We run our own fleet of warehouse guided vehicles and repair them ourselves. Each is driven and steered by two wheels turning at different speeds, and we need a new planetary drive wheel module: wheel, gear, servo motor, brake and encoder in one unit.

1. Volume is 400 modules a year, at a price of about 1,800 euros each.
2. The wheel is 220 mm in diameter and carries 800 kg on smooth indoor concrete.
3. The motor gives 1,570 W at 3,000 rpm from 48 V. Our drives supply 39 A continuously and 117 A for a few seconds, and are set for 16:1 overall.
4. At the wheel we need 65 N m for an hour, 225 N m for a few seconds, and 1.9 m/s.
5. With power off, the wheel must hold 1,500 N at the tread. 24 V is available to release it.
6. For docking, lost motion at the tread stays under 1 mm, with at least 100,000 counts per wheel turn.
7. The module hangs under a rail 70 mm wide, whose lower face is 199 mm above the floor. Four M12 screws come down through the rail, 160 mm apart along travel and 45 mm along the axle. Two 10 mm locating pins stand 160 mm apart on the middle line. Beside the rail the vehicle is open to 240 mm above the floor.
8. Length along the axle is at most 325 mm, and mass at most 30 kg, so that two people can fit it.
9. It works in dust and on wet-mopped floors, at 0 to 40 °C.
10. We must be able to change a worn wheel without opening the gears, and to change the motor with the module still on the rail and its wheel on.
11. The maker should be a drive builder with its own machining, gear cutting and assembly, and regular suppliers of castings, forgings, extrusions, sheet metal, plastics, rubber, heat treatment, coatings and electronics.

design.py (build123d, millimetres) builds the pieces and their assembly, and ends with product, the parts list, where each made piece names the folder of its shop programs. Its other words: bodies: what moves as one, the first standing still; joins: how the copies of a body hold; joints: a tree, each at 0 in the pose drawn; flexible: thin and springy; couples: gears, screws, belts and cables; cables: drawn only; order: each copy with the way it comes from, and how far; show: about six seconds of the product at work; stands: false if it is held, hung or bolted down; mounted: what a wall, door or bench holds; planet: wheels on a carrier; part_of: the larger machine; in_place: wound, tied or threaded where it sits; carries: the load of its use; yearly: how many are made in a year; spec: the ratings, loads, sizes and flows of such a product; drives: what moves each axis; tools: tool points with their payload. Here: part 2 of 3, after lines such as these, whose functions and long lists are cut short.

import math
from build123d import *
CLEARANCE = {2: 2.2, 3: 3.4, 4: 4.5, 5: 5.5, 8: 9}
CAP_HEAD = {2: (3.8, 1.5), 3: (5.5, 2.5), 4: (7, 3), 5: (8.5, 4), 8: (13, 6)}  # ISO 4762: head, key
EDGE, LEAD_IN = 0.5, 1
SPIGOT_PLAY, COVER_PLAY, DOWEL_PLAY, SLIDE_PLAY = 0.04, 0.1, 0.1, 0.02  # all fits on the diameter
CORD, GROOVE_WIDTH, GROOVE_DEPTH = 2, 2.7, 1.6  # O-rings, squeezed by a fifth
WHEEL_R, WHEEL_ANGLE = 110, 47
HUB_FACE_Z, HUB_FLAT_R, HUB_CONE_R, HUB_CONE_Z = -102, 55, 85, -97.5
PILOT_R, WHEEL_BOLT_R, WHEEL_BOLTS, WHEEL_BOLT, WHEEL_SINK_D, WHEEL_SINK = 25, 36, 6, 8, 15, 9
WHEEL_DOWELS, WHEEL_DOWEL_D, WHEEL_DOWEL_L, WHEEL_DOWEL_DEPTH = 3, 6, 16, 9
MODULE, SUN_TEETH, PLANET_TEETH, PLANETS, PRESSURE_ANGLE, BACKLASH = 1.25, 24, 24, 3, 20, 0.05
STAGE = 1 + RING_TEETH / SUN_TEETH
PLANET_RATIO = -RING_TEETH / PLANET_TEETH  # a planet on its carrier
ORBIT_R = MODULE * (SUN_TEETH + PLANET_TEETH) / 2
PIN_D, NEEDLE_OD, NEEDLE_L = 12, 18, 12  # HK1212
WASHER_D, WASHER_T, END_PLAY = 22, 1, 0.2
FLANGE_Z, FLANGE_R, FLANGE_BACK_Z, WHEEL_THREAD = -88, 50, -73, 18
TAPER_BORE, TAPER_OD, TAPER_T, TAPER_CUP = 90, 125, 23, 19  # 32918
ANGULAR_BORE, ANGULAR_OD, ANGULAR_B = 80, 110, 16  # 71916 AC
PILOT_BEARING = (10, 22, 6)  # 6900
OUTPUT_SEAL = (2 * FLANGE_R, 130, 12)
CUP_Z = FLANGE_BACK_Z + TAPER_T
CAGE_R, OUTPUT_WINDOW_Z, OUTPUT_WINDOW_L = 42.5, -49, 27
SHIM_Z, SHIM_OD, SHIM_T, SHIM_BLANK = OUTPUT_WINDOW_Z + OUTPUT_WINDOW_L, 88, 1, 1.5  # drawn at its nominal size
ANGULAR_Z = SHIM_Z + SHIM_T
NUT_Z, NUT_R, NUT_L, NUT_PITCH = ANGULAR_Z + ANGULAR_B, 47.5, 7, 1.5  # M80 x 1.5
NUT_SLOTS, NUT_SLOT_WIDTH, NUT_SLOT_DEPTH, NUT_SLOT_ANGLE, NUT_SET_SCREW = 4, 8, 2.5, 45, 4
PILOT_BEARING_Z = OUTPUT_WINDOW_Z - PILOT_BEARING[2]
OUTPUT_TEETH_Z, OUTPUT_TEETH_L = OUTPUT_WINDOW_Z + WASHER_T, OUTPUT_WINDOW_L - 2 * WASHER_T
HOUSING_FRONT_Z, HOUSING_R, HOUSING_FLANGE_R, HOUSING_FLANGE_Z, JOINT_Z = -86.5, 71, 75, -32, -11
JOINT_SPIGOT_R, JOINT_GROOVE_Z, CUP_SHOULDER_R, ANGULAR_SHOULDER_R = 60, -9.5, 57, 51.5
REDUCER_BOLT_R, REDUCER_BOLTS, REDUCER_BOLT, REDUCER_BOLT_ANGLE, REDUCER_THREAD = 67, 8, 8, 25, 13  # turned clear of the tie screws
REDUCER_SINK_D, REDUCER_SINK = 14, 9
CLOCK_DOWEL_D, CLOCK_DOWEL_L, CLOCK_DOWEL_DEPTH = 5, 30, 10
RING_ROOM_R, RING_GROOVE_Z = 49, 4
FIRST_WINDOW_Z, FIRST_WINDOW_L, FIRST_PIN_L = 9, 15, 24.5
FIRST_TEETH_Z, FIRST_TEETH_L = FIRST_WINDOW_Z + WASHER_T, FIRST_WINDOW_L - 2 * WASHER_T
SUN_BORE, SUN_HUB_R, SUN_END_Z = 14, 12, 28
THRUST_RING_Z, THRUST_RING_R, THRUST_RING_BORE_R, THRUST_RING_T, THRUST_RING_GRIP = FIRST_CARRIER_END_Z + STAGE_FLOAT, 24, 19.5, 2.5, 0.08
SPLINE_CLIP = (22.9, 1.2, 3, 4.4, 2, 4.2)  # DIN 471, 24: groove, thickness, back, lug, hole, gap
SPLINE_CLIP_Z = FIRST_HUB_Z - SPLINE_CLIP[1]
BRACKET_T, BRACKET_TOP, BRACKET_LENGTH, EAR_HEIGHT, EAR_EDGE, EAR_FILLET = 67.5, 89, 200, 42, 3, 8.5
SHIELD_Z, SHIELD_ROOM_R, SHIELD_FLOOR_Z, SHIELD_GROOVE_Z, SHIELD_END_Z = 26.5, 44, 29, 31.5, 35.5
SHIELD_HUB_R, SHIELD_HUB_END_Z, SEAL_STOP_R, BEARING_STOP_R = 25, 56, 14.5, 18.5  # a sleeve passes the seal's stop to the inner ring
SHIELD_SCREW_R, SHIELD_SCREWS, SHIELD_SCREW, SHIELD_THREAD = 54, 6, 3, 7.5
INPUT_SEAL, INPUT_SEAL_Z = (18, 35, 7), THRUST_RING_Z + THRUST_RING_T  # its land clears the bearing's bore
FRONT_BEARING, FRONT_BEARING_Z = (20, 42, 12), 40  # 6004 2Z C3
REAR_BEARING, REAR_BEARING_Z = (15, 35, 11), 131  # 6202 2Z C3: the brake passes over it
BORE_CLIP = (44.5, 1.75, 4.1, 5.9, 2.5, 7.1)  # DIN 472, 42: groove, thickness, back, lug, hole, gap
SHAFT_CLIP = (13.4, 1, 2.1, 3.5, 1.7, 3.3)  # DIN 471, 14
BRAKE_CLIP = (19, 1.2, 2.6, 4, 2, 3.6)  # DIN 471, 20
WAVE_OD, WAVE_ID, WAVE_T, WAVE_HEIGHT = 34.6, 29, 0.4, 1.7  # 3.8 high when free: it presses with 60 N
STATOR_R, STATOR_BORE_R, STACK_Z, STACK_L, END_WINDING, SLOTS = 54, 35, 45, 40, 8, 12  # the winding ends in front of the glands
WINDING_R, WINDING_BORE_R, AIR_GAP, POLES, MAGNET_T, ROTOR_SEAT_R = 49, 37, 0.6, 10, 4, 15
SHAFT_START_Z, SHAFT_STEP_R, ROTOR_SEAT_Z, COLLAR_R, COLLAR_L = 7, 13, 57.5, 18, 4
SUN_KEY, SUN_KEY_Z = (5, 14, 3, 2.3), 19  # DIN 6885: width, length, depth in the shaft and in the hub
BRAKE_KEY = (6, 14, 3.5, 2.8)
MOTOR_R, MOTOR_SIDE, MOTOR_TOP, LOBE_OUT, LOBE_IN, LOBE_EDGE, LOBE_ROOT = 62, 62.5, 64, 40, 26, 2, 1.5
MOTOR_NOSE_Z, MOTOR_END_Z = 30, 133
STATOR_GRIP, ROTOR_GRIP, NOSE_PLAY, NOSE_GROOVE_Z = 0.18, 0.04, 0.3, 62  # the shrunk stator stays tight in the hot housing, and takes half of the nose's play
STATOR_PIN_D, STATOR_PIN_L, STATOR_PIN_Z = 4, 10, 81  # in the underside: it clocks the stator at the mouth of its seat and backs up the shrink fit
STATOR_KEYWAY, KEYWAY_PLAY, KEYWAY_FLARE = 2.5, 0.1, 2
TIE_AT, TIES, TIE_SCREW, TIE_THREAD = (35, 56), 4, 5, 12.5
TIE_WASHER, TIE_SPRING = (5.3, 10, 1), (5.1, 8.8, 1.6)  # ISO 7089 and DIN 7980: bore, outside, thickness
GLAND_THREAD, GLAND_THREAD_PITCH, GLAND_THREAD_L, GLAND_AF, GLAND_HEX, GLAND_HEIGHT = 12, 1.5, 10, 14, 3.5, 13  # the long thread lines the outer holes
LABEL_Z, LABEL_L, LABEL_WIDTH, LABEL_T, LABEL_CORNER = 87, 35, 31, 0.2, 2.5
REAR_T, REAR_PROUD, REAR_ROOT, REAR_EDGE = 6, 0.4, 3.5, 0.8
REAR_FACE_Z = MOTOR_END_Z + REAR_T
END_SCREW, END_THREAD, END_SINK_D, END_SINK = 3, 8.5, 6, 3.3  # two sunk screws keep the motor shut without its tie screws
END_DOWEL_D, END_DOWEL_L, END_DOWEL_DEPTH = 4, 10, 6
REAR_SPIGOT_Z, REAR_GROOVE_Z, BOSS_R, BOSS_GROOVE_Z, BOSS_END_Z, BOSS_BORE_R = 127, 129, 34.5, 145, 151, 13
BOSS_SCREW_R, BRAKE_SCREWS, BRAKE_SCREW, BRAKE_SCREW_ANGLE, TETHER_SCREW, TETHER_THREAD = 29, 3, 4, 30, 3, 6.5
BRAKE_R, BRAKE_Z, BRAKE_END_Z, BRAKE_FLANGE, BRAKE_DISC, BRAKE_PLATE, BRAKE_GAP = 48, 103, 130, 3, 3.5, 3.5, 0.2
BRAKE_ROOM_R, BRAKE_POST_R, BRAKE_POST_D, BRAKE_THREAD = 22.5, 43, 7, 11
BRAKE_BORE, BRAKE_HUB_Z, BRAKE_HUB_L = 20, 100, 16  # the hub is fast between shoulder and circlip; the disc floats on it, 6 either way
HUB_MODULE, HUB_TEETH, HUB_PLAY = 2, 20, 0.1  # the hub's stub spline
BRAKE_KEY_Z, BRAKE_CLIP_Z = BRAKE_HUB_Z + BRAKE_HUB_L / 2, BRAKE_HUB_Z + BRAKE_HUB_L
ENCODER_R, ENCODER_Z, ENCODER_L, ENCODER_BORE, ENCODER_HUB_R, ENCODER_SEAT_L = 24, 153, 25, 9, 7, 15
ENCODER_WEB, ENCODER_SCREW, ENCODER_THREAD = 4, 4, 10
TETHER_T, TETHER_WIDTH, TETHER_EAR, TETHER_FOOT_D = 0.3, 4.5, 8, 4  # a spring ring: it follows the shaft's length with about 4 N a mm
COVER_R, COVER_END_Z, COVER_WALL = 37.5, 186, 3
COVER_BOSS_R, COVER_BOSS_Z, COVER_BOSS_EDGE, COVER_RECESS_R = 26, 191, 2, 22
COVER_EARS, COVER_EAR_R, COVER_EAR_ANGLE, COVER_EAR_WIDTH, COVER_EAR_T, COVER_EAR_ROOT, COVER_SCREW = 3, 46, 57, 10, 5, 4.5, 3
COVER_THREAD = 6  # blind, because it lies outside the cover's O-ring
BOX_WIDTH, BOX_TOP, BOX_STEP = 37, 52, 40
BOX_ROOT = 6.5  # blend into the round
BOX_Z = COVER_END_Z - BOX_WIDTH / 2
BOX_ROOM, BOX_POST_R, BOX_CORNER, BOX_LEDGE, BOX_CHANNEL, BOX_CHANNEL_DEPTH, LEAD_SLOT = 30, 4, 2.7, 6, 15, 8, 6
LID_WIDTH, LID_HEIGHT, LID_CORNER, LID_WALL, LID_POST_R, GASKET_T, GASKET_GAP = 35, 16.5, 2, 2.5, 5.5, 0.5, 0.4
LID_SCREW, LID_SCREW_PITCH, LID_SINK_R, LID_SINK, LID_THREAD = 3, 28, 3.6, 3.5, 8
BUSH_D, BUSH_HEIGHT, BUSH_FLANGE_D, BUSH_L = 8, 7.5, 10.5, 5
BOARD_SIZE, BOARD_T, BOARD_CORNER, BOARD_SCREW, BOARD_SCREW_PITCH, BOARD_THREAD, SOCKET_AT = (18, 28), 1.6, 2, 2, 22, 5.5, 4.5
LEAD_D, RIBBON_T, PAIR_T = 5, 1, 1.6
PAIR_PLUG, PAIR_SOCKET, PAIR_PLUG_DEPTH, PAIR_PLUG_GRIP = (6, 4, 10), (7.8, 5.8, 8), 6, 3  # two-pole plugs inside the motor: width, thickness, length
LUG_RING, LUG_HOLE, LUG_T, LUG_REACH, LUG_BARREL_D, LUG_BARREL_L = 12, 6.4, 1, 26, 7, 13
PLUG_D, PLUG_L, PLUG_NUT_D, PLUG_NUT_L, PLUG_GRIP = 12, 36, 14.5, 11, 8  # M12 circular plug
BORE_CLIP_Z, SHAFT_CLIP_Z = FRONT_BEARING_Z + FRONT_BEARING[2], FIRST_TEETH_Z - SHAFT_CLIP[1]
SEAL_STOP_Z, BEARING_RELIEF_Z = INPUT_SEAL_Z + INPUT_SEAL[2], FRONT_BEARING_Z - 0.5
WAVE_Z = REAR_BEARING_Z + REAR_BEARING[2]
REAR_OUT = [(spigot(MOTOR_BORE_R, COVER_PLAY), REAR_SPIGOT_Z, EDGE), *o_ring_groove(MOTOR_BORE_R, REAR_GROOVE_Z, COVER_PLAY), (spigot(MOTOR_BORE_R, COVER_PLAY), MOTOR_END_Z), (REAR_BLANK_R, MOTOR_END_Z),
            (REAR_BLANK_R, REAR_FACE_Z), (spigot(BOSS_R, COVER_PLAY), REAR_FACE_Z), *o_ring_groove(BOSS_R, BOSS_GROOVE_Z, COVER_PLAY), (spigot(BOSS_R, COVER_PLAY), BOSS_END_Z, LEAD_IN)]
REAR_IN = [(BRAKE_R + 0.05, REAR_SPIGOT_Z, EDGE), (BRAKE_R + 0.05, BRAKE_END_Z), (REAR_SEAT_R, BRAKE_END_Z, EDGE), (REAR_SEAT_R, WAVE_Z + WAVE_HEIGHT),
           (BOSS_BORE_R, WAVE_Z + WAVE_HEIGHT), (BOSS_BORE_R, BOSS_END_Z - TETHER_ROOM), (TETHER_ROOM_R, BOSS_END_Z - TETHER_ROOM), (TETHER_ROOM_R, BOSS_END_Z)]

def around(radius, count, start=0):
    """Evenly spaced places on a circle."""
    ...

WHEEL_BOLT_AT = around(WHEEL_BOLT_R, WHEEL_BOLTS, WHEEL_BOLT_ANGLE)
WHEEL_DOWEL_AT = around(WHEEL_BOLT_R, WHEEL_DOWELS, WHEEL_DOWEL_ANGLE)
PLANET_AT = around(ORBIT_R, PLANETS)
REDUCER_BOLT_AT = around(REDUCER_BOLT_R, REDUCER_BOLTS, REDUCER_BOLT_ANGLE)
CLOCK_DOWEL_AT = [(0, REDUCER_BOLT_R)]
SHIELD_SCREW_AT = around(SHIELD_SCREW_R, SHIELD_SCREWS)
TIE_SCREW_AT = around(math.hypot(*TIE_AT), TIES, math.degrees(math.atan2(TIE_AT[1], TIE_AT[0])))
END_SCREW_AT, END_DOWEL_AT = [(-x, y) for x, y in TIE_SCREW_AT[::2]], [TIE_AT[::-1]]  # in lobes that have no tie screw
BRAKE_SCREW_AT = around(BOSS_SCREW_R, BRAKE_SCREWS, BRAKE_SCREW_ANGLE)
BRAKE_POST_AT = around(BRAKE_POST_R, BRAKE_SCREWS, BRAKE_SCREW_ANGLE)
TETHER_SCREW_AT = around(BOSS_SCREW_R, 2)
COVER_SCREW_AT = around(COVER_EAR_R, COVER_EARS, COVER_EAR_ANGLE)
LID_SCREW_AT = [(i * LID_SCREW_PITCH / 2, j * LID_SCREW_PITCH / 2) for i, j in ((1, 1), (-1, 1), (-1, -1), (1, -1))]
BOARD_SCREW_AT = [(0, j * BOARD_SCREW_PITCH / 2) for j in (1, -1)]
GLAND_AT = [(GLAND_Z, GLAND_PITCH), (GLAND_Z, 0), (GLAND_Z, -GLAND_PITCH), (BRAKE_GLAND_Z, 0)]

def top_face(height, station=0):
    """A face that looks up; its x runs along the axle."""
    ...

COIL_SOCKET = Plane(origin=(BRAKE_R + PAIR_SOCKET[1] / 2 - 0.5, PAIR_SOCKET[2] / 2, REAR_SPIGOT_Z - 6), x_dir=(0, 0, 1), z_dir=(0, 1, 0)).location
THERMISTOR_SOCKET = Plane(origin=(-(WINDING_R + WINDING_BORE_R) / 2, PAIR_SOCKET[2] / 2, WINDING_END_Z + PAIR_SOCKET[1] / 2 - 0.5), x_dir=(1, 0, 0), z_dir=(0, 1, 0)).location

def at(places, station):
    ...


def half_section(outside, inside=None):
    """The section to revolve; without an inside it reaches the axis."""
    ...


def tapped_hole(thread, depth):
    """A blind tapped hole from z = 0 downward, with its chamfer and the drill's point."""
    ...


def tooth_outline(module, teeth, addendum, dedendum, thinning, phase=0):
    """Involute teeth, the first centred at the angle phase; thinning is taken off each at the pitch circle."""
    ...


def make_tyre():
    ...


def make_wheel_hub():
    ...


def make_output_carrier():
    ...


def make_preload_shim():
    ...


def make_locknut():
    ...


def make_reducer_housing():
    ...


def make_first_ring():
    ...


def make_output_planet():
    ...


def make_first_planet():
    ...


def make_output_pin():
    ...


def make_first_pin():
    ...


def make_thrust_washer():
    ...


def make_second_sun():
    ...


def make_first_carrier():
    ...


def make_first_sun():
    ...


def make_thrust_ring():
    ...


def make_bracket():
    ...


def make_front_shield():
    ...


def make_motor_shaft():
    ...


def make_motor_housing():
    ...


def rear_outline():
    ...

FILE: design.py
def make_rear_shield():
    with BuildPart() as shield:
        revolve(half_section(REAR_OUT, REAR_IN), Axis.Z)
        extrude(Pos(0, 0, REAR_SPIGOT_Z) * rear_outline(), BOSS_END_Z - REAR_SPIGOT_Z, mode=Mode.INTERSECT)
        chamfer(faces().filter_by(Axis.Z).filter_by_position(Axis.Z, REAR_FACE_Z - 0.1, REAR_FACE_Z + 0.1)[0].outer_wire().edges(), REAR_EDGE)
        for places, diameter in ((TIE_SCREW_AT, CLEARANCE[TIE_SCREW]), (BRAKE_SCREW_AT, CLEARANCE[BRAKE_SCREW]), (END_DOWEL_AT, END_DOWEL_D + DOWEL_PLAY)):
            with Locations(*at(places, REAR_FACE_Z)):
                Hole(diameter / 2)
        with Locations(*at(END_SCREW_AT, REAR_FACE_Z)):
            CounterBoreHole(CLEARANCE[END_SCREW] / 2, END_SINK_D / 2, END_SINK)
        with Locations(*at(COVER_SCREW_AT, REAR_FACE_Z)):
            add(tapped_hole(COVER_SCREW, COVER_THREAD), mode=Mode.SUBTRACT)
        with Locations(*at(TETHER_SCREW_AT, BOSS_END_Z)):
            add(tapped_hole(TETHER_SCREW, TETHER_THREAD), mode=Mode.SUBTRACT)
    return shield.part


# ---- Rear cover and cable box
def cover_foot_outline():
    with BuildSketch() as outline:
        Circle(COVER_R)
        with PolarLocations(COVER_EAR_R / 2, COVER_EARS, COVER_EAR_ANGLE):
            SlotCenterToCenter(COVER_EAR_R, COVER_EAR_WIDTH)
        fillet([v for v in vertices() if abs(math.hypot(v.X, v.Y) - COVER_R) < 0.01 and abs(v.Y) > 0.01], COVER_EAR_ROOT)
    return outline.sketch


def cover_outline():
    with BuildSketch() as outline:
        Circle(COVER_R)
        Rectangle(BOX_WIDTH, BOX_TOP, align=(Align.CENTER, Align.MIN))
        fillet(vertices().filter_by_position(Axis.Y, 1, BOX_TOP - 1), BOX_ROOT)
    return outline.sketch


def box_room(post_r):
    """The room in the box or its lid, between the four screw posts."""
    with BuildSketch() as room:
        Rectangle(BOX_ROOM, BOX_ROOM)
        with Locations(*LID_SCREW_AT):
            Circle(post_r, mode=Mode.SUBTRACT)
        fillet(vertices().filter_by(lambda v: max(abs(v.X), abs(v.Y)) > BOX_ROOM / 2 - 0.01), BOX_CORNER)
    return room.sketch


def box_channel():
    with BuildSketch() as channel:
        RectangleRounded(BOX_ROOM, BOX_CHANNEL, BOX_CORNER)
    return channel.sketch


def lead_slot():
    with BuildSketch() as slot:
        with Locations(((BOX_ROOM - LEAD_SLOT) / 2, 0)):
            RectangleRounded(LEAD_SLOT, BOX_CHANNEL, BOX_CORNER)
    return slot.sketch


def make_rear_cover():
    foot, box = REAR_FACE_Z + COVER_EAR_T, top_face(BOX_TOP, BOX_Z)
    with BuildPart() as cover:
        extrude(Pos(0, 0, REAR_FACE_Z) * cover_foot_outline(), COVER_EAR_T)
        extrude(Pos(0, 0, foot) * cover_outline(), COVER_END_Z - foot)
        revolve(half_section([(COVER_BOSS_R, COVER_END_Z), (COVER_BOSS_R, COVER_BOSS_Z, COVER_BOSS_EDGE)]), Axis.Z)
        with Locations((0, BOX_STEP, foot)):
            Box(2 * COVER_R, BOX_TOP, BOX_Z - BOX_WIDTH / 2 - foot, align=(Align.CENTER, Align.MIN, Align.MIN), mode=Mode.SUBTRACT)
        room = [(BOSS_R + LEAD_IN, REAR_FACE_Z), (BOSS_R, REAR_FACE_Z + LEAD_IN), (BOSS_R, COVER_END_Z - COVER_WALL), (COVER_RECESS_R, COVER_END_Z - COVER_WALL), (COVER_RECESS_R, COVER_BOSS_Z - COVER_WALL)]
        revolve(half_section(room), Axis.Z, mode=Mode.SUBTRACT)
        with BuildSketch(Plane.XY.offset(REAR_FACE_Z)):
            with Locations(*COVER_SCREW_AT):
                Circle(CLEARANCE[COVER_SCREW] / 2)
        extrude(amount=COVER_EAR_T, mode=Mode.SUBTRACT)
        extrude(box * box_room(BOX_POST_R), -BOX_LEDGE, mode=Mode.SUBTRACT)
        extrude(box * box_channel(), -BOX_CHANNEL_DEPTH, mode=Mode.SUBTRACT)
        extrude(box * lead_slot(), COVER_R / 2 - BOX_TOP, mode=Mode.SUBTRACT)
        with Locations(box):
            with Locations(*LID_SCREW_AT):
                add(tapped_hole(LID_SCREW, LID_THREAD), mode=Mode.SUBTRACT)
            with Locations(*at(BOARD_SCREW_AT, -BOX_LEDGE)):
                add(tapped_hole(BOARD_SCREW, BOARD_THREAD), mode=Mode.SUBTRACT)
    return cover.part


def lid_outline():
    with BuildSketch() as outline:
        RectangleRounded(LID_WIDTH, LID_WIDTH, LID_CORNER)
    return outline.sketch


def lid_recess():
    """The recess for a screw's head, open to both sides of its corner."""
    with BuildSketch() as recess:
        with Locations((LID_SCREW_PITCH / 2 - LID_SINK_R, LID_SCREW_PITCH / 2 - LID_SINK_R)):
            RectangleRounded(3.5 * LID_SINK_R, 3.5 * LID_SINK_R, LID_SINK_R, align=Align.MIN)
    return recess.sketch


def make_box_lid():
    with BuildPart() as lid:
        extrude(lid_outline(), LID_HEIGHT)
        chamfer(edges().group_by(Axis.Z)[-1], EDGE)
        extrude(box_room(LID_POST_R), LID_HEIGHT - LID_WALL, mode=Mode.SUBTRACT)
        with BuildSketch(Plane.XY.offset(LID_HEIGHT)):
            with PolarLocations(0, len(LID_SCREW_AT)):
                add(lid_recess())
        extrude(amount=-LID_SINK, mode=Mode.SUBTRACT)
        with Locations(*LID_SCREW_AT):
            Hole(CLEARANCE[LID_SCREW] / 2)
        with BuildSketch(Plane.XZ):
            with Locations((0, BUSH_HEIGHT)):
                Circle(BUSH_D / 2)
        extrude(amount=-LID_WIDTH, mode=Mode.SUBTRACT)
    return lid.part


def gasket_outline():
    with BuildSketch() as outline:
        add(lid_outline())
        add(box_room(LID_POST_R), mode=Mode.SUBTRACT)
        with Locations(*LID_SCREW_AT):
            Circle(CLEARANCE[LID_SCREW] / 2, mode=Mode.SUBTRACT)
    return outline.sketch


def make_lid_gasket():
    with BuildPart() as gasket:
        extrude(gasket_outline(), GASKET_T)
    return gasket.part


def make_junction_board():
    with BuildPart() as board:
        with BuildSketch():
            RectangleRounded(*BOARD_SIZE, BOARD_CORNER)
            with Locations(*BOARD_SCREW_AT):
                Circle(CLEARANCE[BOARD_SCREW] / 2, mode=Mode.SUBTRACT)
        extrude(amount=BOARD_T)
    return board.part


# ---- Bought: bearings and seals
def ball_track(bore, outside, width, play=0):
    """The room that the balls sweep."""
    with BuildPart() as track:
        with Locations((0, 0, width / 2)):
            Torus((bore + outside) / 4, 0.14 * (outside - bore) + play)
    return track.part


def make_ball_inner_ring(bore, outside, width):
    land = bore / 2 + 0.16 * (outside - bore)
    with BuildPart() as ring:
        revolve(half_section([(land, 0), (land, width)], [(bore / 2, 0, EDGE), (bore / 2, width, EDGE)]), Axis.Z)
        add(ball_track(bore, outside, width, SLIDE_PLAY), mode=Mode.SUBTRACT)
    return ring.part


def make_ball_outer_ring(bore, outside, width):
    """With its balls and shields."""
    land, lip = bore / 2 + 0.16 * (outside - bore) + 0.3, outside / 2 - 0.1 * (outside - bore)
    with BuildPart() as ring:
        revolve(half_section([(outside / 2, 0, EDGE), (outside / 2, width, EDGE)], [(lip, 0), (lip, 0.3), (land, 0.3), (land, width - 0.3), (lip, width - 0.3), (lip, width)]), Axis.Z)
        add(ball_track(bore, outside, width))
    return ring.part


TAPER_RACE_R, TAPER_ANGLE, TAPER_LEAN, TAPER_ROLLERS, TAPER_ROLLER_L = 56.5, 12.5, 11.5, 34, 14  # the cup's race at its back
TAPER_APEX = TAPER_RACE_R / math.tan(math.radians(TAPER_ANGLE))


def make_taper_cup():
    """Its back lies on z = 0."""
    with BuildPart() as cup:
        mouth_r = TAPER_RACE_R + TAPER_CUP * math.tan(math.radians(TAPER_ANGLE))
        revolve(half_section([(TAPER_OD / 2, 0, -1.5), (TAPER_OD / 2, TAPER_CUP, EDGE)], [(TAPER_RACE_R + 0.04, 0), (mouth_r + 0.04, TAPER_CUP)]), Axis.Z)
    return cup.part


def make_taper_cone():
    """Inner ring, rollers and cage."""
    half = math.radians(TAPER_ANGLE - TAPER_LEAN)
    race = lambda z: (TAPER_APEX + z) * math.tan(math.radians(TAPER_LEAN) - half) + 0.1
    cage = lambda z: (TAPER_APEX + z) * math.tan(math.radians(TAPER_LEAN)) + 1
    low, high = 3.5, 19.5
    reach = (TAPER_APEX + (low + high) / 2) / math.cos(math.radians(TAPER_LEAN))
    with BuildPart() as cone:
        revolve(half_section([(race(low) + 1, 1), (race(low) + 1, low), (race(low), low), (race(high), high), (race(high) + 3, high), (race(high) + 3, TAPER_T)], [(TAPER_BORE / 2, 1, EDGE), (TAPER_BORE / 2, TAPER_T, -1.5)]), Axis.Z)
        with Locations(*[Rot(0, 0, 360 * k / TAPER_ROLLERS) * Pos(0, 0, -TAPER_APEX) * Rot(0, TAPER_LEAN, 0) * Pos(0, 0, reach) for k in range(TAPER_ROLLERS)]):
            Cone((reach - TAPER_ROLLER_L / 2) * math.tan(half), (reach + TAPER_ROLLER_L / 2) * math.tan(half), TAPER_ROLLER_L)
        revolve(half_section([(cage(low - 1) + 1, low - 1), (cage(high) + 1, high)], [(cage(low - 1), low - 1), (cage(high), high)]), Axis.Z)
    return cone.part


ANGULAR_BALL, ANGULAR_BALLS, ANGULAR_PITCH_R = 9, 27, (ANGULAR_BORE + ANGULAR_OD) / 4


def angular_ring(inner_r, outer_r):
    with BuildPart() as ring:
        with BuildSketch(Plane.XZ):
            with Locations(((inner_r + outer_r) / 2, ANGULAR_B / 2)):
                Rectangle(outer_r - inner_r, ANGULAR_B)
            chamfer(vertices(), 0.6)
            with Locations((ANGULAR_PITCH_R, ANGULAR_B / 2)):
                Circle(0.505 * ANGULAR_BALL, mode=Mode.SUBTRACT)
        revolve(axis=Axis.Z)
    return ring.part


def make_angular_outer_ring():
    return angular_ring(ANGULAR_PITCH_R + 0.3 * ANGULAR_BALL, ANGULAR_OD / 2)


def make_angular_inner_ring():
    return angular_ring(ANGULAR_BORE / 2, ANGULAR_PITCH_R - 0.3 * ANGULAR_BALL)


def make_angular_balls():
    with BuildPart() as balls:
        with BuildSketch(Plane.XZ):  # the cage
            with Locations((ANGULAR_PITCH_R, ANGULAR_B / 2)):
                Rectangle(0.25 * ANGULAR_BALL, 1.3 * ANGULAR_BALL)
        revolve(axis=Axis.Z)
        with Locations(*at(around(ANGULAR_PITCH_R, ANGULAR_BALLS), ANGULAR_B / 2)):
            Sphere(ANGULAR_BALL / 2)
    return balls.part


NEEDLE_BEARING_NEEDLE = 2  # needle diameter
NEEDLE_BEARING_N = 17  # needles
NEEDLE_BEARING_WALL = 1.0  # cup wall


def make_needle_bearing_cup():
    with BuildPart() as cup:
        Cylinder(NEEDLE_OD / 2, NEEDLE_L)
        fillet(cup.edges().filter_by(GeomType.CIRCLE), 0.8 * NEEDLE_BEARING_WALL)  # drawn and rolled over
        Cylinder(NEEDLE_OD / 2 - NEEDLE_BEARING_WALL, NEEDLE_L - 2 * NEEDLE_BEARING_WALL, mode=Mode.SUBTRACT)
        Cylinder(PIN_D / 2 + 0.2 * NEEDLE_BEARING_NEEDLE, NEEDLE_L, mode=Mode.SUBTRACT)  # the lips keep the cage in
    return Pos(0, 0, NEEDLE_L / 2) * cup.part


def make_needle_bearing_needles():
    middle, room = (PIN_D + NEEDLE_BEARING_NEEDLE) / 2, NEEDLE_L - 2 * NEEDLE_BEARING_WALL
    with BuildPart() as needles:
        Cylinder(middle + 0.25 * NEEDLE_BEARING_NEEDLE, room - 0.2)  # the cage
        Cylinder(middle - 0.2 * NEEDLE_BEARING_NEEDLE, room, mode=Mode.SUBTRACT)
        with PolarLocations(middle, NEEDLE_BEARING_N):
            Cylinder(NEEDLE_BEARING_NEEDLE / 2 - 0.01, room - 0.4 * NEEDLE_BEARING_NEEDLE - 0.6)
    return Pos(0, 0, NEEDLE_L / 2) * needles.part


def make_shaft_seal(shaft, outside, width, dust_lip=False):
    """The air side lies on z = 0; the lip is drawn as it sits on the shaft."""
    r, room = shaft / 2, (outside - shaft) / 2
    case = [(0.93, 0), (1, 0.1), (1, 0.9), (0.93, 1), (0.76, 1), (0.72, 0.95), (0.72, 0.28)]
    lip = [(0.3, 0.28), (0.25, 0.42), (0.3, 0.56), (0.3, 0.76), (0.36, 0.8), (0.36, 0.88), (0.3, 0.95), (0.23, 0.95), (0, 0.72), (0.205, 0.28), (0.22, 0)]
    with BuildPart() as seal:
        with BuildSketch(Plane.XZ):
            Polygon(*[(r + a * room, b * width) for a, b in case], *[(r + a * width, b * width) for a, b in lip], align=None)
            with Locations((r + 0.34 * width, 0.66 * width)):
                Circle(0.07 * width)  # the garter spring
            if dust_lip:
                Polygon(*[(r + a * width, b * width) for a, b in ((0.25, 0.02), (0.25, 0.2), (0, 0.1), (0, 0.04))], align=None)
        revolve(axis=Axis.Z)
    return seal.part


def make_o_ring(bore):
    with BuildPart() as ring:
        Torus((bore + CORD) / 2, CORD / 2)
    return ring.part


# ---- Bought: fasteners
def make_cap_screw(thread, length):
    head, key = CAP_HEAD[thread]
    with BuildPart() as screw:
        revolve(half_section([(thread / 2, -length, min(0.12 * thread, 0.6)), (thread / 2, 0), (head / 2, 0), (head / 2, thread, 0.08 * thread)]), Axis.Z)
        with BuildSketch(Plane.XY.offset(thread)):
            RegularPolygon(key / 2, 6, major_radius=False)
        extrude(amount=-0.55 * thread, mode=Mode.SUBTRACT)
    return screw.part


SET_SCREW_L, SET_SCREW_KEY, SET_SCREW_SOCKET, TIP_D, TIP_OUT, TIP_IN = 6, 2, 2.5, 1.9, 0.9, 1


def make_set_screw():
    """Its brass tip ends on z = 0."""
    with BuildPart() as screw:
        inside = [(TIP_D / 2, TIP_OUT), (TIP_D / 2, TIP_OUT + TIP_IN), (0, TIP_OUT + TIP_IN), (0, SET_SCREW_L)]
        revolve(half_section([(NUT_SET_SCREW / 2, TIP_OUT, 0.4), (NUT_SET_SCREW / 2, SET_SCREW_L, 0.4)], inside), Axis.Z)
        with BuildSketch(Plane.XY.offset(SET_SCREW_L)):
            RegularPolygon(SET_SCREW_KEY / 2, 6, major_radius=False)
        extrude(amount=-SET_SCREW_SOCKET, mode=Mode.SUBTRACT)
    return screw.part


def make_set_screw_tip():
    with BuildPart() as tip:
        revolve(half_section([(TIP_D / 2, 0, 0.15), (TIP_D / 2, TIP_OUT + TIP_IN)]), Axis.Z)
    return tip.part


def make_washer(bore, outside, thickness, split=False):
    """A split washer is drawn pressed flat."""
    with BuildPart() as washer:
        revolve(half_section([(outside / 2, 0), (outside / 2, thickness)], [(bore / 2, 0), (bore / 2, thickness)]), Axis.Z)
        if split:
            with Locations(Location((outside / 2, 0, thickness / 2), (30, 0, 0))):
                Box(outside / 2, 0.3, 4 * thickness, mode=Mode.SUBTRACT)
    return washer.part


def make_dowel(diameter, length):
    with BuildPart() as dowel:
        revolve(half_section([(diameter / 2, 0, diameter / 10), (diameter / 2, length, diameter / 10)]), Axis.Z)
    return dowel.part


def make_key(width, length, *_):
    with BuildPart() as key:
        with BuildSketch():
            SlotOverall(length, width)
        extrude(amount=width)
        chamfer(edges().filter_by(Plane.XY), 0.25)
    return key.part


def make_shaft_circlip(groove, thickness, back, lug, hole, gap):
    across = gap / 2 + hole
    with BuildPart() as clip:
        with BuildSketch():
            with Locations((0, 0.2 * back)):
                Circle(groove / 2 + 0.8 * back)
            with Locations((-across, -0.3 * groove), (across, -0.3 * groove)):
                Rectangle(2 * hole, groove, align=(Align.CENTER, Align.MAX))
            Circle(groove / 2 + lug, mode=Mode.INTERSECT)
            Circle(groove / 2, mode=Mode.SUBTRACT)
            Rectangle(gap, 2 * groove, align=(Align.CENTER, Align.MAX), mode=Mode.SUBTRACT)
            with Locations(*[(side * across, -math.sqrt((groove / 2 + lug - hole) ** 2 - across**2)) for side in (1, -1)]):
                Circle(hole / 2, mode=Mode.SUBTRACT)
        extrude(amount=thickness)
    return clip.part


def make_bore_circlip():
    groove, thickness, back, lug, hole, gap = BORE_CLIP
    across = gap / 2 + hole
    down = math.sqrt((groove / 2 - lug + hole) ** 2 - across**2)
    with BuildPart() as clip:
        with BuildSketch():
            Circle(groove / 2)
            with Locations((0, -0.2 * back)):
                Circle(groove / 2 - 0.8 * back, mode=Mode.SUBTRACT)
            with Locations((across, -down), (-across, -down)):
                Circle(hole)
                Circle(hole / 2, mode=Mode.SUBTRACT)
            Rectangle(gap + 0.4, groove, align=(Align.CENTER, Align.MAX), mode=Mode.SUBTRACT)
        extrude(amount=thickness)
    return clip.part


def make_wave_washer():
    wave = (WAVE_HEIGHT - WAVE_T) / 2
    rims = [Edge.make_spline([(x, y, wave + wave * math.cos(3 * math.atan2(y, x))) for x, y in around(d / 2, 36)], periodic=True) for d in (WAVE_ID, WAVE_OD)]
    with BuildPart() as washer:
        extrude(Face.make_surface_from_curves(*rims), amount=WAVE_T, dir=(0, 0, 1))
    return washer.part


# ---- Bought: stator, rotor, brake and encoder
TOOTH_WIDTH, SLOT_MOUTH, COIL_GAP = 9, 2.5, 1.5


def pair_plug_outline(play=0):
    """Two cut corners key it."""
    with BuildSketch() as outline:
        Rectangle(PAIR_PLUG[0] + play, PAIR_PLUG[1] + play)
        chamfer(vertices().group_by(Axis.Y)[-1], 1)
    return outline.sketch


def pair_socket():
    """Its mouth lies on z = 0."""
    with BuildPart() as socket:
        Box(*PAIR_SOCKET, align=(Align.CENTER, Align.CENTER, Align.MAX))
        extrude(pair_plug_outline(0.1), -PAIR_PLUG_DEPTH, mode=Mode.SUBTRACT)
    return socket.part


def stator_slots():
    with BuildSketch() as slots:
        Circle(WINDING_R)
        Circle(WINDING_BORE_R, mode=Mode.SUBTRACT)
        with PolarLocations(STATOR_R / 2, SLOTS):
            Rectangle(STATOR_R, TOOTH_WIDTH, mode=Mode.SUBTRACT)
    return slots.sketch


def make_stator_stack():
    with BuildPart() as stack:
        with BuildSketch():
            Circle(STATOR_R)
            Circle(STATOR_BORE_R, mode=Mode.SUBTRACT)
            add(stator_slots(), mode=Mode.SUBTRACT)
            with PolarLocations(WINDING_BORE_R, SLOTS, 180 / SLOTS):
                Rectangle(6, SLOT_MOUTH, mode=Mode.SUBTRACT)
        extrude(amount=STACK_L)
        chamfer(edges().filter_by(GeomType.CIRCLE).group_by(SortBy.RADIUS)[-1], EDGE)
        half = (STATOR_PIN_D + KEYWAY_PLAY) / 2
        side = [(half + KEYWAY_FLARE, 0), (half, 2 * KEYWAY_FLARE), (half, STACK_L)]
        with BuildSketch(Plane.XZ.offset(STATOR_R - STATOR_KEYWAY)):  # the keyway, flared at the end that leads
            Polygon(*side, *[(-x, z) for x, z in reversed(side)], align=None)
        extrude(amount=STATOR_KEYWAY + 1, mode=Mode.SUBTRACT)
    return stack.part


def make_stator_winding():
    with BuildPart() as winding:
        extrude(stator_slots(), STACK_L)
        revolve(half_section([(WINDING_R, -END_WINDING, -3), (WINDING_R, 0)], [(WINDING_BORE_R, -END_WINDING, -3), (WINDING_BORE_R, 0)]), Axis.Z)
        revolve(half_section([(WINDING_R, STACK_L), (WINDING_R, STACK_L + END_WINDING, -3)], [(WINDING_BORE_R, STACK_L), (WINDING_BORE_R, STACK_L + END_WINDING, -3)]), Axis.Z)
        with Locations((0, 0, -END_WINDING), (0, 0, STACK_L + END_WINDING)):
            with PolarLocations(WINDING_R, SLOTS, 180 / SLOTS):
                Box(WINDING_R, COIL_GAP, 1.5 * END_WINDING, mode=Mode.SUBTRACT)  # between the coils
        add(Pos(0, 0, -STACK_Z) * THERMISTOR_SOCKET * pair_socket())
    return winding.part


def make_rotor():
    """Magnets on a yoke that is hollowed for the front shield's hub."""
    outer, nose = STATOR_BORE_R - AIR_GAP, ROTOR_SEAT_Z - STACK_Z
    with BuildPart() as rotor:
        inside = [(SHIELD_HUB_R + 1, 0), (SHIELD_HUB_R + 1, nose), (ROTOR_SEAT_R, nose, EDGE), (ROTOR_SEAT_R, STACK_L, LEAD_IN)]
        revolve(half_section([(outer, 0), (outer, STACK_L)], inside), Axis.Z)
        with BuildSketch():
            with PolarLocations(outer, POLES):
                Rectangle(2 * MAGNET_T, 2)  # between the magnets
            with PolarLocations(22, POLES // 2):
                Circle(3.5)  # lightening and balancing holes
        extrude(amount=STACK_L, mode=Mode.SUBTRACT)
    return rotor.part


BRAKE_DISC_Z = BRAKE_Z + BRAKE_FLANGE
BRAKE_COIL_Z = BRAKE_DISC_Z + BRAKE_DISC + BRAKE_PLATE + BRAKE_GAP


def make_brake_body():
    """Coil body with its springs and socket, and the counter plate on three posts."""
    with BuildPart() as body:
        revolve(half_section([(BRAKE_R, BRAKE_COIL_Z), (BRAKE_R, BRAKE_END_Z, EDGE)], [(BRAKE_ROOM_R, BRAKE_COIL_Z), (BRAKE_ROOM_R, BRAKE_END_Z)]), Axis.Z)
        revolve(half_section([(BRAKE_R, BRAKE_Z, EDGE), (BRAKE_R, BRAKE_DISC_Z)], [(BRAKE_ROOM_R, BRAKE_Z, LEAD_IN), (BRAKE_ROOM_R, BRAKE_DISC_Z)]), Axis.Z)
        with BuildSketch(Plane.XY.offset(BRAKE_DISC_Z)):
            with Locations(*BRAKE_POST_AT):
                Circle(BRAKE_POST_D / 2)
        extrude(amount=BRAKE_COIL_Z - BRAKE_DISC_Z)
        with Locations(*at(BRAKE_SCREW_AT, BRAKE_END_Z)):
            add(tapped_hole(BRAKE_SCREW, BRAKE_THREAD), mode=Mode.SUBTRACT)
        add(COIL_SOCKET * pair_socket())
    return body.part


def make_brake_armature():
    with BuildPart() as armature:
        with BuildSketch(Plane.XY.offset(BRAKE_DISC_Z + BRAKE_DISC)):
            Circle(BRAKE_R - 0.5)
            Circle(BRAKE_ROOM_R, mode=Mode.SUBTRACT)
            with Locations(*BRAKE_POST_AT):
                Circle(BRAKE_POST_D / 2 + 0.1, mode=Mode.SUBTRACT)
        extrude(amount=BRAKE_PLATE)
    return armature.part

def make_brake_disc():
    with BuildPart() as disc:
        with BuildSketch(Plane.XY.offset(BRAKE_DISC_Z)):
            Circle(BRAKE_POST_R - BRAKE_POST_D / 2 - 1)
            add(tooth_outline(HUB_MODULE, HUB_TEETH, 0.6, 0.5, -HUB_PLAY), mode=Mode.SUBTRACT)
        extrude(amount=BRAKE_DISC)
    return disc.part


def make_brake_hub():
    tip_r = HUB_MODULE * (HUB_TEETH + 1) / 2
    with BuildPart() as hub:
        outside = [(tip_r, BRAKE_HUB_Z, EDGE), (tip_r, BRAKE_CLIP_Z, 1.5)]
        revolve(half_section(outside, [(BRAKE_BORE / 2, BRAKE_HUB_Z, EDGE), (BRAKE_BORE / 2, BRAKE_CLIP_Z)]), Axis.Z)
        extrude(Pos(0, 0, BRAKE_HUB_Z) * tooth_outline(HUB_MODULE, HUB_TEETH, 0.6, 0.58, 0), BRAKE_HUB_L, mode=Mode.INTERSECT)
        with BuildSketch(Plane.XY.offset(BRAKE_HUB_Z)):
            Rectangle(BRAKE_BORE / 2 + BRAKE_KEY[3], BRAKE_KEY[0], align=(Align.MIN, Align.CENTER))
        extrude(amount=BRAKE_HUB_L, mode=Mode.SUBTRACT)
    return hub.part


ENCODER_SOCKET = (13, 4, 5)
ENCODER_SOCKET_Z = ENCODER_Z + ENCODER_L - ENCODER_SOCKET[2] / 2


def make_encoder_body():
    """Case with its board and socket. Two feet stand on the tether, a quarter turn from its ears."""
    end, room = ENCODER_Z + ENCODER_L, ENCODER_HUB_R + 0.05
    with BuildPart() as body:
        revolve(half_section([(ENCODER_R, ENCODER_Z), (ENCODER_R, end, LEAD_IN)], [(room, ENCODER_Z), (room, end)]), Axis.Z)
        with BuildSketch(Plane.XY.offset(ENCODER_Z)):
            with PolarLocations(ENCODER_R - TETHER_WIDTH / 2, len(TETHER_SCREW_AT), 90):
                Circle(TETHER_FOOT_D / 2)
        extrude(amount=BOSS_END_Z + TETHER_T - ENCODER_Z)
        with Locations((0, ENCODER_R, ENCODER_SOCKET_Z)):
            Box(*ENCODER_SOCKET)
    return body.part


def make_encoder_tether():
    """Only its two ears lie on the rear shield."""
    with BuildPart() as tether:
        with BuildSketch(Plane.XY.offset(BOSS_END_Z)):
            Circle(ENCODER_R)
            SlotCenterToCenter(2 * BOSS_SCREW_R, TETHER_EAR)
            Circle(ENCODER_R - TETHER_WIDTH, mode=Mode.SUBTRACT)
            with Locations(*TETHER_SCREW_AT):
                Circle(CLEARANCE[TETHER_SCREW] / 2, mode=Mode.SUBTRACT)
        extrude(amount=TETHER_T)
    return tether.part


def make_encoder_hub():
    web = ENCODER_Z + ENCODER_SEAT_L
    with BuildPart() as hub:
        inside = [(ENCODER_BORE / 2, ENCODER_Z, EDGE), (ENCODER_BORE / 2, web), (CLEARANCE[ENCODER_SCREW] / 2, web), (CLEARANCE[ENCODER_SCREW] / 2, web + ENCODER_WEB)]
        revolve(half_section([(ENCODER_HUB_R, ENCODER_Z), (ENCODER_HUB_R, web + ENCODER_WEB)], inside), Axis.Z)
    return hub.part


# ---- Bought: glands, cable ends and label
GLAND_NECK_R, GLAND_SEAL_R, GLAND_NECK_TOP, GLAND_NUT_Z = 5.8, 4.5, 8.5, GLAND_HEX + 1


def gland_hexagon(station, height):
    with BuildPart() as hexagon:
        revolve(half_section([(0.58 * GLAND_AF, station), (0.58 * GLAND_AF, station + height, 0.8)]), Axis.Z)
        with BuildSketch(Plane.XY.offset(station)):
            RegularPolygon(GLAND_AF / 2, 6, major_radius=False)
        extrude(amount=height, mode=Mode.INTERSECT)
    return hexagon.part


def make_gland_body():
    way = LEAD_D / 2 + 1
    with BuildPart() as body:
        add(gland_hexagon(0, GLAND_HEX))
        revolve(half_section([(GLAND_THREAD / 2, -GLAND_THREAD_L, 0.7), (GLAND_THREAD / 2, 1), (GLAND_NECK_R, 1), (GLAND_NECK_R, GLAND_NECK_TOP)]), Axis.Z)
        revolve(half_section([(way, -GLAND_THREAD_L), (way, GLAND_HEX), (GLAND_SEAL_R, GLAND_HEX), (GLAND_SEAL_R, GLAND_NECK_TOP)]), Axis.Z, mode=Mode.SUBTRACT)
    return body.part


def make_gland_seal():
    with BuildPart() as seal:
        revolve(half_section([(GLAND_SEAL_R, GLAND_HEX), (GLAND_SEAL_R, GLAND_NECK_TOP + 1), (LEAD_D / 2 + 0.8, GLAND_HEIGHT - 1)], [(LEAD_D / 2, GLAND_HEX), (LEAD_D / 2, GLAND_HEIGHT - 1)]), Axis.Z)
    return seal.part


def make_gland_nut():
    with BuildPart() as nut:
        add(gland_hexagon(GLAND_NUT_Z, 5.5))
        revolve(half_section([(0.48 * GLAND_AF, GLAND_NUT_Z), (0.48 * GLAND_AF, GLAND_HEIGHT, -2.5)]), Axis.Z)
        inside = [(GLAND_NECK_R + 0.05, GLAND_NUT_Z), (GLAND_NECK_R + 0.05, GLAND_NECK_TOP + 0.5), (GLAND_SEAL_R, GLAND_NECK_TOP + 1), (LEAD_D / 2 + 0.8, GLAND_HEIGHT - 1), (LEAD_D / 2 + 0.8, GLAND_HEIGHT)]
        revolve(half_section(inside), Axis.Z, mode=Mode.SUBTRACT)
    return nut.part


def make_cable_bush():
    """Strain-relief grommet; the lid's outer face lies on z = 0."""
    lip, waist = BUSH_FLANGE_D / 2, BUSH_D / 2 + 0.2  # the hole squeezes the waist
    with BuildPart() as bush:
        outside = [(BUSH_D / 2, -LID_WALL - 2), (lip - 0.5, -LID_WALL - 0.5), (lip - 0.5, -LID_WALL), (waist, -LID_WALL), (waist, 0), (lip, 0), (lip, 1.5), (LEAD_D / 2 + 1, BUSH_L)]
        revolve(half_section(outside, [(LEAD_D / 2, -LID_WALL - 2), (LEAD_D / 2, BUSH_L)]), Axis.Z)
    return bush.part


def make_cable_lug():
    """The lead enters at z = 0, from above."""
    with BuildPart() as lug:
        revolve(half_section([(LUG_BARREL_D / 2, -LUG_BARREL_L, 2), (LUG_BARREL_D / 2, 0)], [(0, -LUG_BARREL_L), (0, -PLUG_GRIP), (LEAD_D / 2, -PLUG_GRIP), (LEAD_D / 2, 0)]), Axis.Z)
        with BuildSketch(Plane.XZ):
            with Locations((0, -LUG_REACH)):
                Circle(LUG_RING / 2)
                Rectangle(LEAD_D + 1, LUG_REACH - LUG_BARREL_L + 3, align=(Align.CENTER, Align.MIN))
                Circle(LUG_HOLE / 2, mode=Mode.SUBTRACT)
        extrude(amount=LUG_T / 2, both=True)
    return lug.part


def make_plug(contacts):
    """The cable enters at z = 0, from above."""
    nut = PLUG_NUT_L - PLUG_L
    with BuildPart() as plug:
        outside = [(PLUG_NUT_D / 2, -PLUG_L, EDGE), (PLUG_NUT_D / 2, nut, EDGE), (PLUG_D / 2, nut), (PLUG_D / 2, -PLUG_GRIP), (LEAD_D / 2 + 1, 0)]
        inside = [(PLUG_D / 2 - 0.5, -PLUG_L), (PLUG_D / 2 - 0.5, nut - 2), (4, nut - 2), (4, 1 - PLUG_L), (0, 1 - PLUG_L), (0, -PLUG_GRIP), (LEAD_D / 2, -PLUG_GRIP), (LEAD_D / 2, 0)]
        revolve(half_section(outside, inside), Axis.Z)
        with BuildSketch(Plane.XY.offset(-PLUG_L)):
            with PolarLocations(2.5, contacts, 180 / contacts):
                Circle(0.5)
            with Locations((4, 0)):
                Circle(0.7)  # the key
        extrude(amount=PLUG_GRIP, mode=Mode.SUBTRACT)
    return plug.part


def make_pair_plug():
    """The socket's mouth lies on z = 0; the pair enters from above."""
    with BuildPart() as plug:
        extrude(Pos(0, 0, -PAIR_PLUG_DEPTH) * pair_plug_outline(), PAIR_PLUG[2])
        chamfer(edges().group_by(Axis.Z)[0], 0.3)
        with BuildSketch(Plane.XY.offset(PAIR_PLUG[2] - PAIR_PLUG_DEPTH)):
            SlotCenterToCenter(PAIR_T, PAIR_T)
        extrude(amount=-PAIR_PLUG_GRIP, mode=Mode.SUBTRACT)
    return plug.part


def make_label():
    with BuildPart() as label:
        with BuildSketch(Plane.YZ):
            with Locations((0, LABEL_Z)):
                RectangleRounded(LABEL_WIDTH, LABEL_L, LABEL_CORNER)
        extrude(amount=-2 * MOTOR_R)
        revolve(half_section([(MOTOR_R + LABEL_T, BRACKET_T), (MOTOR_R + LABEL_T, MOTOR_END_Z)], [(MOTOR_R, BRACKET_T), (MOTOR_R, MOTOR_END_Z)]), Axis.Z, mode=Mode.INTERSECT)
    return label.part


# ---- Places in the product
AXLE = Plane(origin=(0, 0, WHEEL_R), x_dir=(0, 1, 0), z_dir=(1, 0, 0)).location
STAGE_ANGLE, MOTOR_ANGLE = STAGE * WHEEL_ANGLE, STAGE**2 * WHEEL_ANGLE
WHEEL, FIRST_STAGE, ROTOR = (AXLE * Rot(0, 0, angle) for angle in (WHEEL_ANGLE, STAGE_ANGLE, MOTOR_ANGLE))
OUTPUT_PINS = [WHEEL * Pos(place) for place in PLANET_AT]
FIRST_PINS = [FIRST_STAGE * Pos(place) for place in PLANET_AT]
OUTPUT_SPIN, FIRST_SPIN = (Rot(0, 0, 180 / PLANET_TEETH + PLANET_RATIO * angle) for angle in (WHEEL_ANGLE, STAGE_ANGLE))
OUTPUT_NEEDLE_Z = [OUTPUT_TEETH_Z + OUTPUT_TEETH_L / 2 - NEEDLE_L, OUTPUT_TEETH_Z + OUTPUT_TEETH_L / 2]
FIRST_NEEDLE_Z = FIRST_TEETH_Z + (FIRST_TEETH_L - NEEDLE_L) / 2
BOX = Pos(BOX_Z, 0, WHEEL_R + BOX_TOP)
LID = BOX * Pos(0, 0, GASKET_GAP)
GLANDS = [Pos(x, y, WHEEL_R + MOTOR_TOP) for x, y in GLAND_AT]
NUT_LOCK = WHEEL * Pos(ANGULAR_BORE / 2, 0, NUT_Z + NUT_L / 2) * Rot(0, 90, 0)
FLIP = Rot(180, 0, 0)
LUG_AT = [(148, y, 125) for y in (61, 53, 45)]  # yellow, blue and red
BRAKE_PLUG_AT, ENCODER_PLUG_AT = (126, 72, 128), (BOX_Z, 50, 128)


def up(station):
    return Pos(0, 0, station)


def in_groove(station):
    return AXLE * up(station + GROOVE_WIDTH / 2)


def in_keyway(key, station, diameter):
    return ROTOR * Pos(diameter / 2 - key[2], 0, station) * Rot(0, 90, 0)


if __name__ == "__main__":
    output_planet, first_planet, output_pin, first_pin = make_output_planet(), make_first_planet(), make_output_pin(), make_first_pin()
    washer, needle_cup, needles = make_thrust_washer(), make_needle_bearing_cup(), make_needle_bearing_needles()
    gland_body, gland_seal, gland_nut, lug, bore_o_ring = make_gland_body(), make_gland_seal(), make_gland_nut(), make_cable_lug(), make_o_ring(112)
    wheel_screw, reducer_screw, shield_screw, tie_screw = make_cap_screw(WHEEL_BOLT, 20), make_cap_screw(REDUCER_BOLT, 80), make_cap_screw(SHIELD_SCREW, 10), make_cap_screw(TIE_SCREW, 85)
    brake_screw, tether_screw, cover_screw = make_cap_screw(BRAKE_SCREW, 30), make_cap_screw(TETHER_SCREW, 6), make_cap_screw(COVER_SCREW, 10)
    lid_screw, board_screw, wheel_dowel = make_cap_screw(LID_SCREW, 20), make_cap_screw(BOARD_SCREW, 6), make_dowel(WHEEL_DOWEL_D, WHEEL_DOWEL_L)
    end_screw, tie_washer, tie_spring, pair_plug = make_cap_screw(END_SCREW, 10), make_washer(*TIE_WASHER), make_washer(*TIE_SPRING, split=True), make_pair_plug()
    assembly = Compound(children=[
        AXLE * make_bracket(),  # Bracket-1
        WHEEL * make_tyre(),  # Tyre-1
        WHEEL * make_wheel_hub(),  # Wheel hub-1
        *[WHEEL * Pos(place) * FLIP * wheel_screw for place in at(WHEEL_BOLT_AT, HUB_FACE_Z + WHEEL_SINK)],  # Wheel screw
        *[WHEEL * Pos(place) * FLIP * wheel_dowel for place in at(WHEEL_DOWEL_AT, FLANGE_Z + WHEEL_DOWEL_DEPTH)],  # Wheel dowel
        WHEEL * make_output_carrier(),  # Output carrier-1
        AXLE * up(CUP_Z) * FLIP * make_taper_cup(),  # Taper bearing cup-1
        WHEEL * up(CUP_Z) * FLIP * make_taper_cone(),  # Taper bearing cone-1
        AXLE * up(ANGULAR_Z) * make_angular_outer_ring(),  # Angular bearing outer ring-1
        AXLE * up(ANGULAR_Z) * make_angular_balls(),  # Angular bearing balls-1
        WHEEL * up(ANGULAR_Z) * make_angular_inner_ring(),  # Angular bearing inner ring-1
        WHEEL * up(SHIM_Z) * make_preload_shim(),  # Preload shim-1
        WHEEL * up(NUT_Z) * make_locknut(),  # Locknut-1
        NUT_LOCK * make_set_screw(),  # Locknut set screw-1
        NUT_LOCK * make_set_screw_tip(),  # Set screw tip-1
        AXLE * up(HOUSING_FRONT_Z) * make_shaft_seal(*OUTPUT_SEAL, dust_lip=True),  # Output seal-1
        AXLE * make_reducer_housing(),  # Reducer housing-1
        AXLE * make_first_ring(),  # First ring-1
        AXLE * Pos(*CLOCK_DOWEL_AT[0], JOINT_Z - CLOCK_DOWEL_DEPTH) * make_dowel(CLOCK_DOWEL_D, CLOCK_DOWEL_L),  # Clocking dowel-1
        *[AXLE * Pos(place) * reducer_screw for place in at(REDUCER_BOLT_AT, BRACKET_T - REDUCER_SINK)],  # Reducer screw
        in_groove(JOINT_GROOVE_Z) * make_o_ring(116),  # Housing O-ring-1
        *[in_groove(station) * bore_o_ring for station in (RING_GROOVE_Z, NOSE_GROOVE_Z)],  # Bore O-ring
        in_groove(SHIELD_GROOVE_Z) * make_o_ring(97),  # Gear O-ring-1
        *[pin * up(OUTPUT_WINDOW_Z) * output_pin for pin in OUTPUT_PINS],  # Output pin
        *[pin * up(OUTPUT_TEETH_Z + END_PLAY / 2) * OUTPUT_SPIN * output_planet for pin in OUTPUT_PINS],  # Output planet
        *[pin * up(z) * washer for pin in OUTPUT_PINS for z in (OUTPUT_WINDOW_Z, OUTPUT_TEETH_Z + OUTPUT_TEETH_L)],  # Thrust washer
        *[pin * up(z) * needle_cup for pin in OUTPUT_PINS for z in OUTPUT_NEEDLE_Z],  # Needle bearing cup
        *[pin * up(z) * needles for pin in OUTPUT_PINS for z in OUTPUT_NEEDLE_Z],  # Needle bearing rollers
        WHEEL * up(PILOT_BEARING_Z) * make_ball_outer_ring(*PILOT_BEARING),  # Pilot bearing outer ring-1
        FIRST_STAGE * up(PILOT_BEARING_Z) * make_ball_inner_ring(*PILOT_BEARING),  # Pilot bearing inner ring-1
        FIRST_STAGE * make_second_sun(),  # Second sun-1
        FIRST_STAGE * up(SPLINE_CLIP_Z) * make_shaft_circlip(*SPLINE_CLIP),  # Spline circlip-1
        FIRST_STAGE * make_first_carrier(),  # First carrier-1
        *[pin * up(FIRST_WINDOW_Z) * first_pin for pin in FIRST_PINS],  # First pin
        *[pin * up(FIRST_TEETH_Z + END_PLAY / 2) * FIRST_SPIN * first_planet for pin in FIRST_PINS],  # First planet
        *[pin * up(z) * washer for pin in FIRST_PINS for z in (FIRST_WINDOW_Z, FIRST_TEETH_Z + FIRST_TEETH_L)],  # Thrust washer
        *[pin * up(FIRST_NEEDLE_Z) * needle_cup for pin in FIRST_PINS],  # Needle bearing cup
        *[pin * up(FIRST_NEEDLE_Z) * needles for pin in FIRST_PINS],  # Needle bearing rollers
        ROTOR * make_first_sun(),  # First sun-1
        in_keyway(SUN_KEY, SUN_KEY_Z, SUN_BORE) * make_key(*SUN_KEY),  # Sun key-1
        ROTOR * up(SHAFT_CLIP_Z) * make_shaft_circlip(*SHAFT_CLIP),  # Sun circlip-1
        AXLE * up(THRUST_RING_Z) * make_thrust_ring(),  # Thrust ring-1
        AXLE * make_front_shield(),  # Front shield-1
        *[AXLE * Pos(place) * FLIP * shield_screw for place in at(SHIELD_SCREW_AT, SHIELD_Z)],  # Shield screw
        AXLE * up(SEAL_STOP_Z) * FLIP * make_shaft_seal(*INPUT_SEAL),  # Input seal-1
        AXLE * up(FRONT_BEARING_Z) * make_ball_outer_ring(*FRONT_BEARING),  # Front bearing outer ring-1
        ROTOR * up(FRONT_BEARING_Z) * make_ball_inner_ring(*FRONT_BEARING),  # Front bearing inner ring-1
        AXLE * up(BORE_CLIP_Z) * make_bore_circlip(),  # Bearing circlip-1
        ROTOR * make_motor_shaft(),  # Motor shaft-1
        ROTOR * up(STACK_Z) * make_rotor(),  # Motor rotor-1
        AXLE * up(STACK_Z) * make_stator_stack(),  # Motor stator-1
        AXLE * up(STACK_Z) * make_stator_winding(),  # Motor winding-1
        AXLE * make_motor_housing(),  # Motor housing-1
        AXLE * Pos(0, -MOTOR_R, STATOR_PIN_Z) * Rot(-90, 0, 0) * make_dowel(STATOR_PIN_D, STATOR_PIN_L),  # Stator pin-1
        AXLE * make_label(),  # Rating label-1
        *[gland * gland_body for gland in GLANDS],  # Gland body
        *[gland * gland_seal for gland in GLANDS],  # Gland seal
        *[gland * Rot(0, 0, 30) * gland_nut for gland in GLANDS],  # Gland nut
        AXLE * make_brake_body(),  # Brake body-1
        AXLE * make_brake_armature(),  # Brake armature-1
        ROTOR * make_brake_disc(),  # Brake disc-1
        ROTOR * make_brake_hub(),  # Brake hub-1
        in_keyway(BRAKE_KEY, BRAKE_KEY_Z, BRAKE_BORE) * make_key(*BRAKE_KEY),  # Brake key-1
        ROTOR * up(BRAKE_CLIP_Z) * make_shaft_circlip(*BRAKE_CLIP),  # Brake circlip-1
        AXLE * COIL_SOCKET * pair_plug,  # Coil plug-1
        AXLE * THERMISTOR_SOCKET * pair_plug,  # Thermistor plug-1
        *[AXLE * Pos(place) * brake_screw for place in at(BRAKE_SCREW_AT, BOSS_END_Z)],  # Brake screw
        AXLE * make_rear_shield(),  # Rear shield-1
        in_groove(REAR_GROOVE_Z) * make_o_ring(110),  # Shield O-ring-1
        AXLE * up(REAR_BEARING_Z) * make_ball_outer_ring(*REAR_BEARING),  # Rear bearing outer ring-1
        ROTOR * up(REAR_BEARING_Z) * make_ball_inner_ring(*REAR_BEARING),  # Rear bearing inner ring-1
        AXLE * up(WAVE_Z) * make_wave_washer(),  # Wave washer-1
        AXLE * Pos(*END_DOWEL_AT[0], MOTOR_END_Z - END_DOWEL_DEPTH) * make_dowel(END_DOWEL_D, END_DOWEL_L),  # End dowel-1
        *[AXLE * Pos(place) * end_screw for place in at(END_SCREW_AT, REAR_FACE_Z - END_SINK)],  # End screw
        *[AXLE * Pos(place) * tie_washer for place in at(TIE_SCREW_AT, REAR_FACE_Z)],  # Tie washer
        *[AXLE * Pos(place) * tie_spring for place in at(TIE_SCREW_AT, REAR_FACE_Z + TIE_WASHER[2])],  # Tie lock washer
        *[AXLE * Pos(place) * tie_screw for place in at(TIE_SCREW_AT, REAR_FACE_Z + TIE_WASHER[2] + TIE_SPRING[2])],  # Tie screw
        AXLE * make_encoder_body(),  # Encoder body-1
        AXLE * make_encoder_tether(),  # Encoder tether-1
        ROTOR * make_encoder_hub(),  # Encoder hub-1
        ROTOR * up(ENCODER_Z + ENCODER_SEAT_L + ENCODER_WEB) * make_cap_screw(ENCODER_SCREW, 12),  # Encoder screw-1
        *[AXLE * Pos(place) * tether_screw for place in at(TETHER_SCREW_AT, BOSS_END_Z + TETHER_T)],  # Tether screw
        in_groove(BOSS_GROOVE_Z) * make_o_ring(65),  # Cover O-ring-1
        AXLE * make_rear_cover(),  # Rear cover-1
        *[AXLE * Pos(place) * cover_screw for place in at(COVER_SCREW_AT, REAR_FACE_Z + COVER_EAR_T)],  # Cover screw
        BOX * up(-BOX_LEDGE) * make_junction_board(),  # Junction board-1
        *[BOX * Pos(place) * board_screw for place in at(BOARD_SCREW_AT, BOARD_T - BOX_LEDGE)],  # Board screw
        BOX * make_lid_gasket(),  # Lid gasket-1
        LID * make_box_lid(),  # Box lid-1
        LID * Pos(0, LID_WIDTH / 2, BUSH_HEIGHT) * Rot(-90, 0, 0) * make_cable_bush(),  # Cable bush-1
        *[LID * Pos(place) * lid_screw for place in at(LID_SCREW_AT, LID_HEIGHT - LID_SINK)],  # Lid screw
        *[Pos(place) * lug for place in LUG_AT],  # Phase lug
        Pos(BRAKE_PLUG_AT) * make_plug(4),  # Brake plug-1
        Pos(ENCODER_PLUG_AT) * make_plug(8),  # Encoder plug-1
    ])


def copies(name, count, first=1):
    return [f"{name}-{k}" for k in range(first, first + count)]


def made(name, material, finish, **more):
    return {name: {"folder": name.lower().replace(" ", "_"), "material": material, "finish": finish, **more}}


def thread(male, diameter, pitch, start, end):
    return {"male": male, "d": diameter, "pitch": pitch, "from": list(start), "to": list(end)}


def put(names, way, travel, **more):
    return {"put": [names] if isinstance(names, str) else names, "from": way, "travel": travel, **more}


def centre(place):
    return [round(v, 3) for v in place.position]


def outward(place):
    """From the axle to this place."""
    return [0, *(v / ORBIT_R for v in (place.position.Y, place.position.Z - WHEEL_R))]


def hinge(name, on, place, station):
    return {"name": name, "type": "hinge", "on": on, "moves": name, "at": centre(place * up(station)), "axis": ALONG}


ALONG, FRONT, REAR, ABOVE, BELOW, FAR = [1, 0, 0], [-1, 0, 0], [1, 0, 0], [0, 0, 1], [0, 0, -1], [0, 1, 0]
EACH = range(1, PLANETS + 1)
OUTPUT_CUPS = {k: copies("Needle bearing cup", 2, 2 * k - 1) for k in EACH}
FIRST_CUPS = {k: copies("Needle bearing cup", 1, 2 * PLANETS + k) for k in EACH}
rollers = lambda cup: cup.replace("cup", "rollers")
MOTOR = "frameless servo motor 108 x 40, 12 slots, 10 poles, 48 V 39 A, 1570 W, 5 N m, 3000 rpm, with keyway, flying leads and thermistor on a socket"
BRAKE = "spring-applied servo brake 12 N m, 24 V 20 W, 96 x 27, floating disc, with varistor and socket"
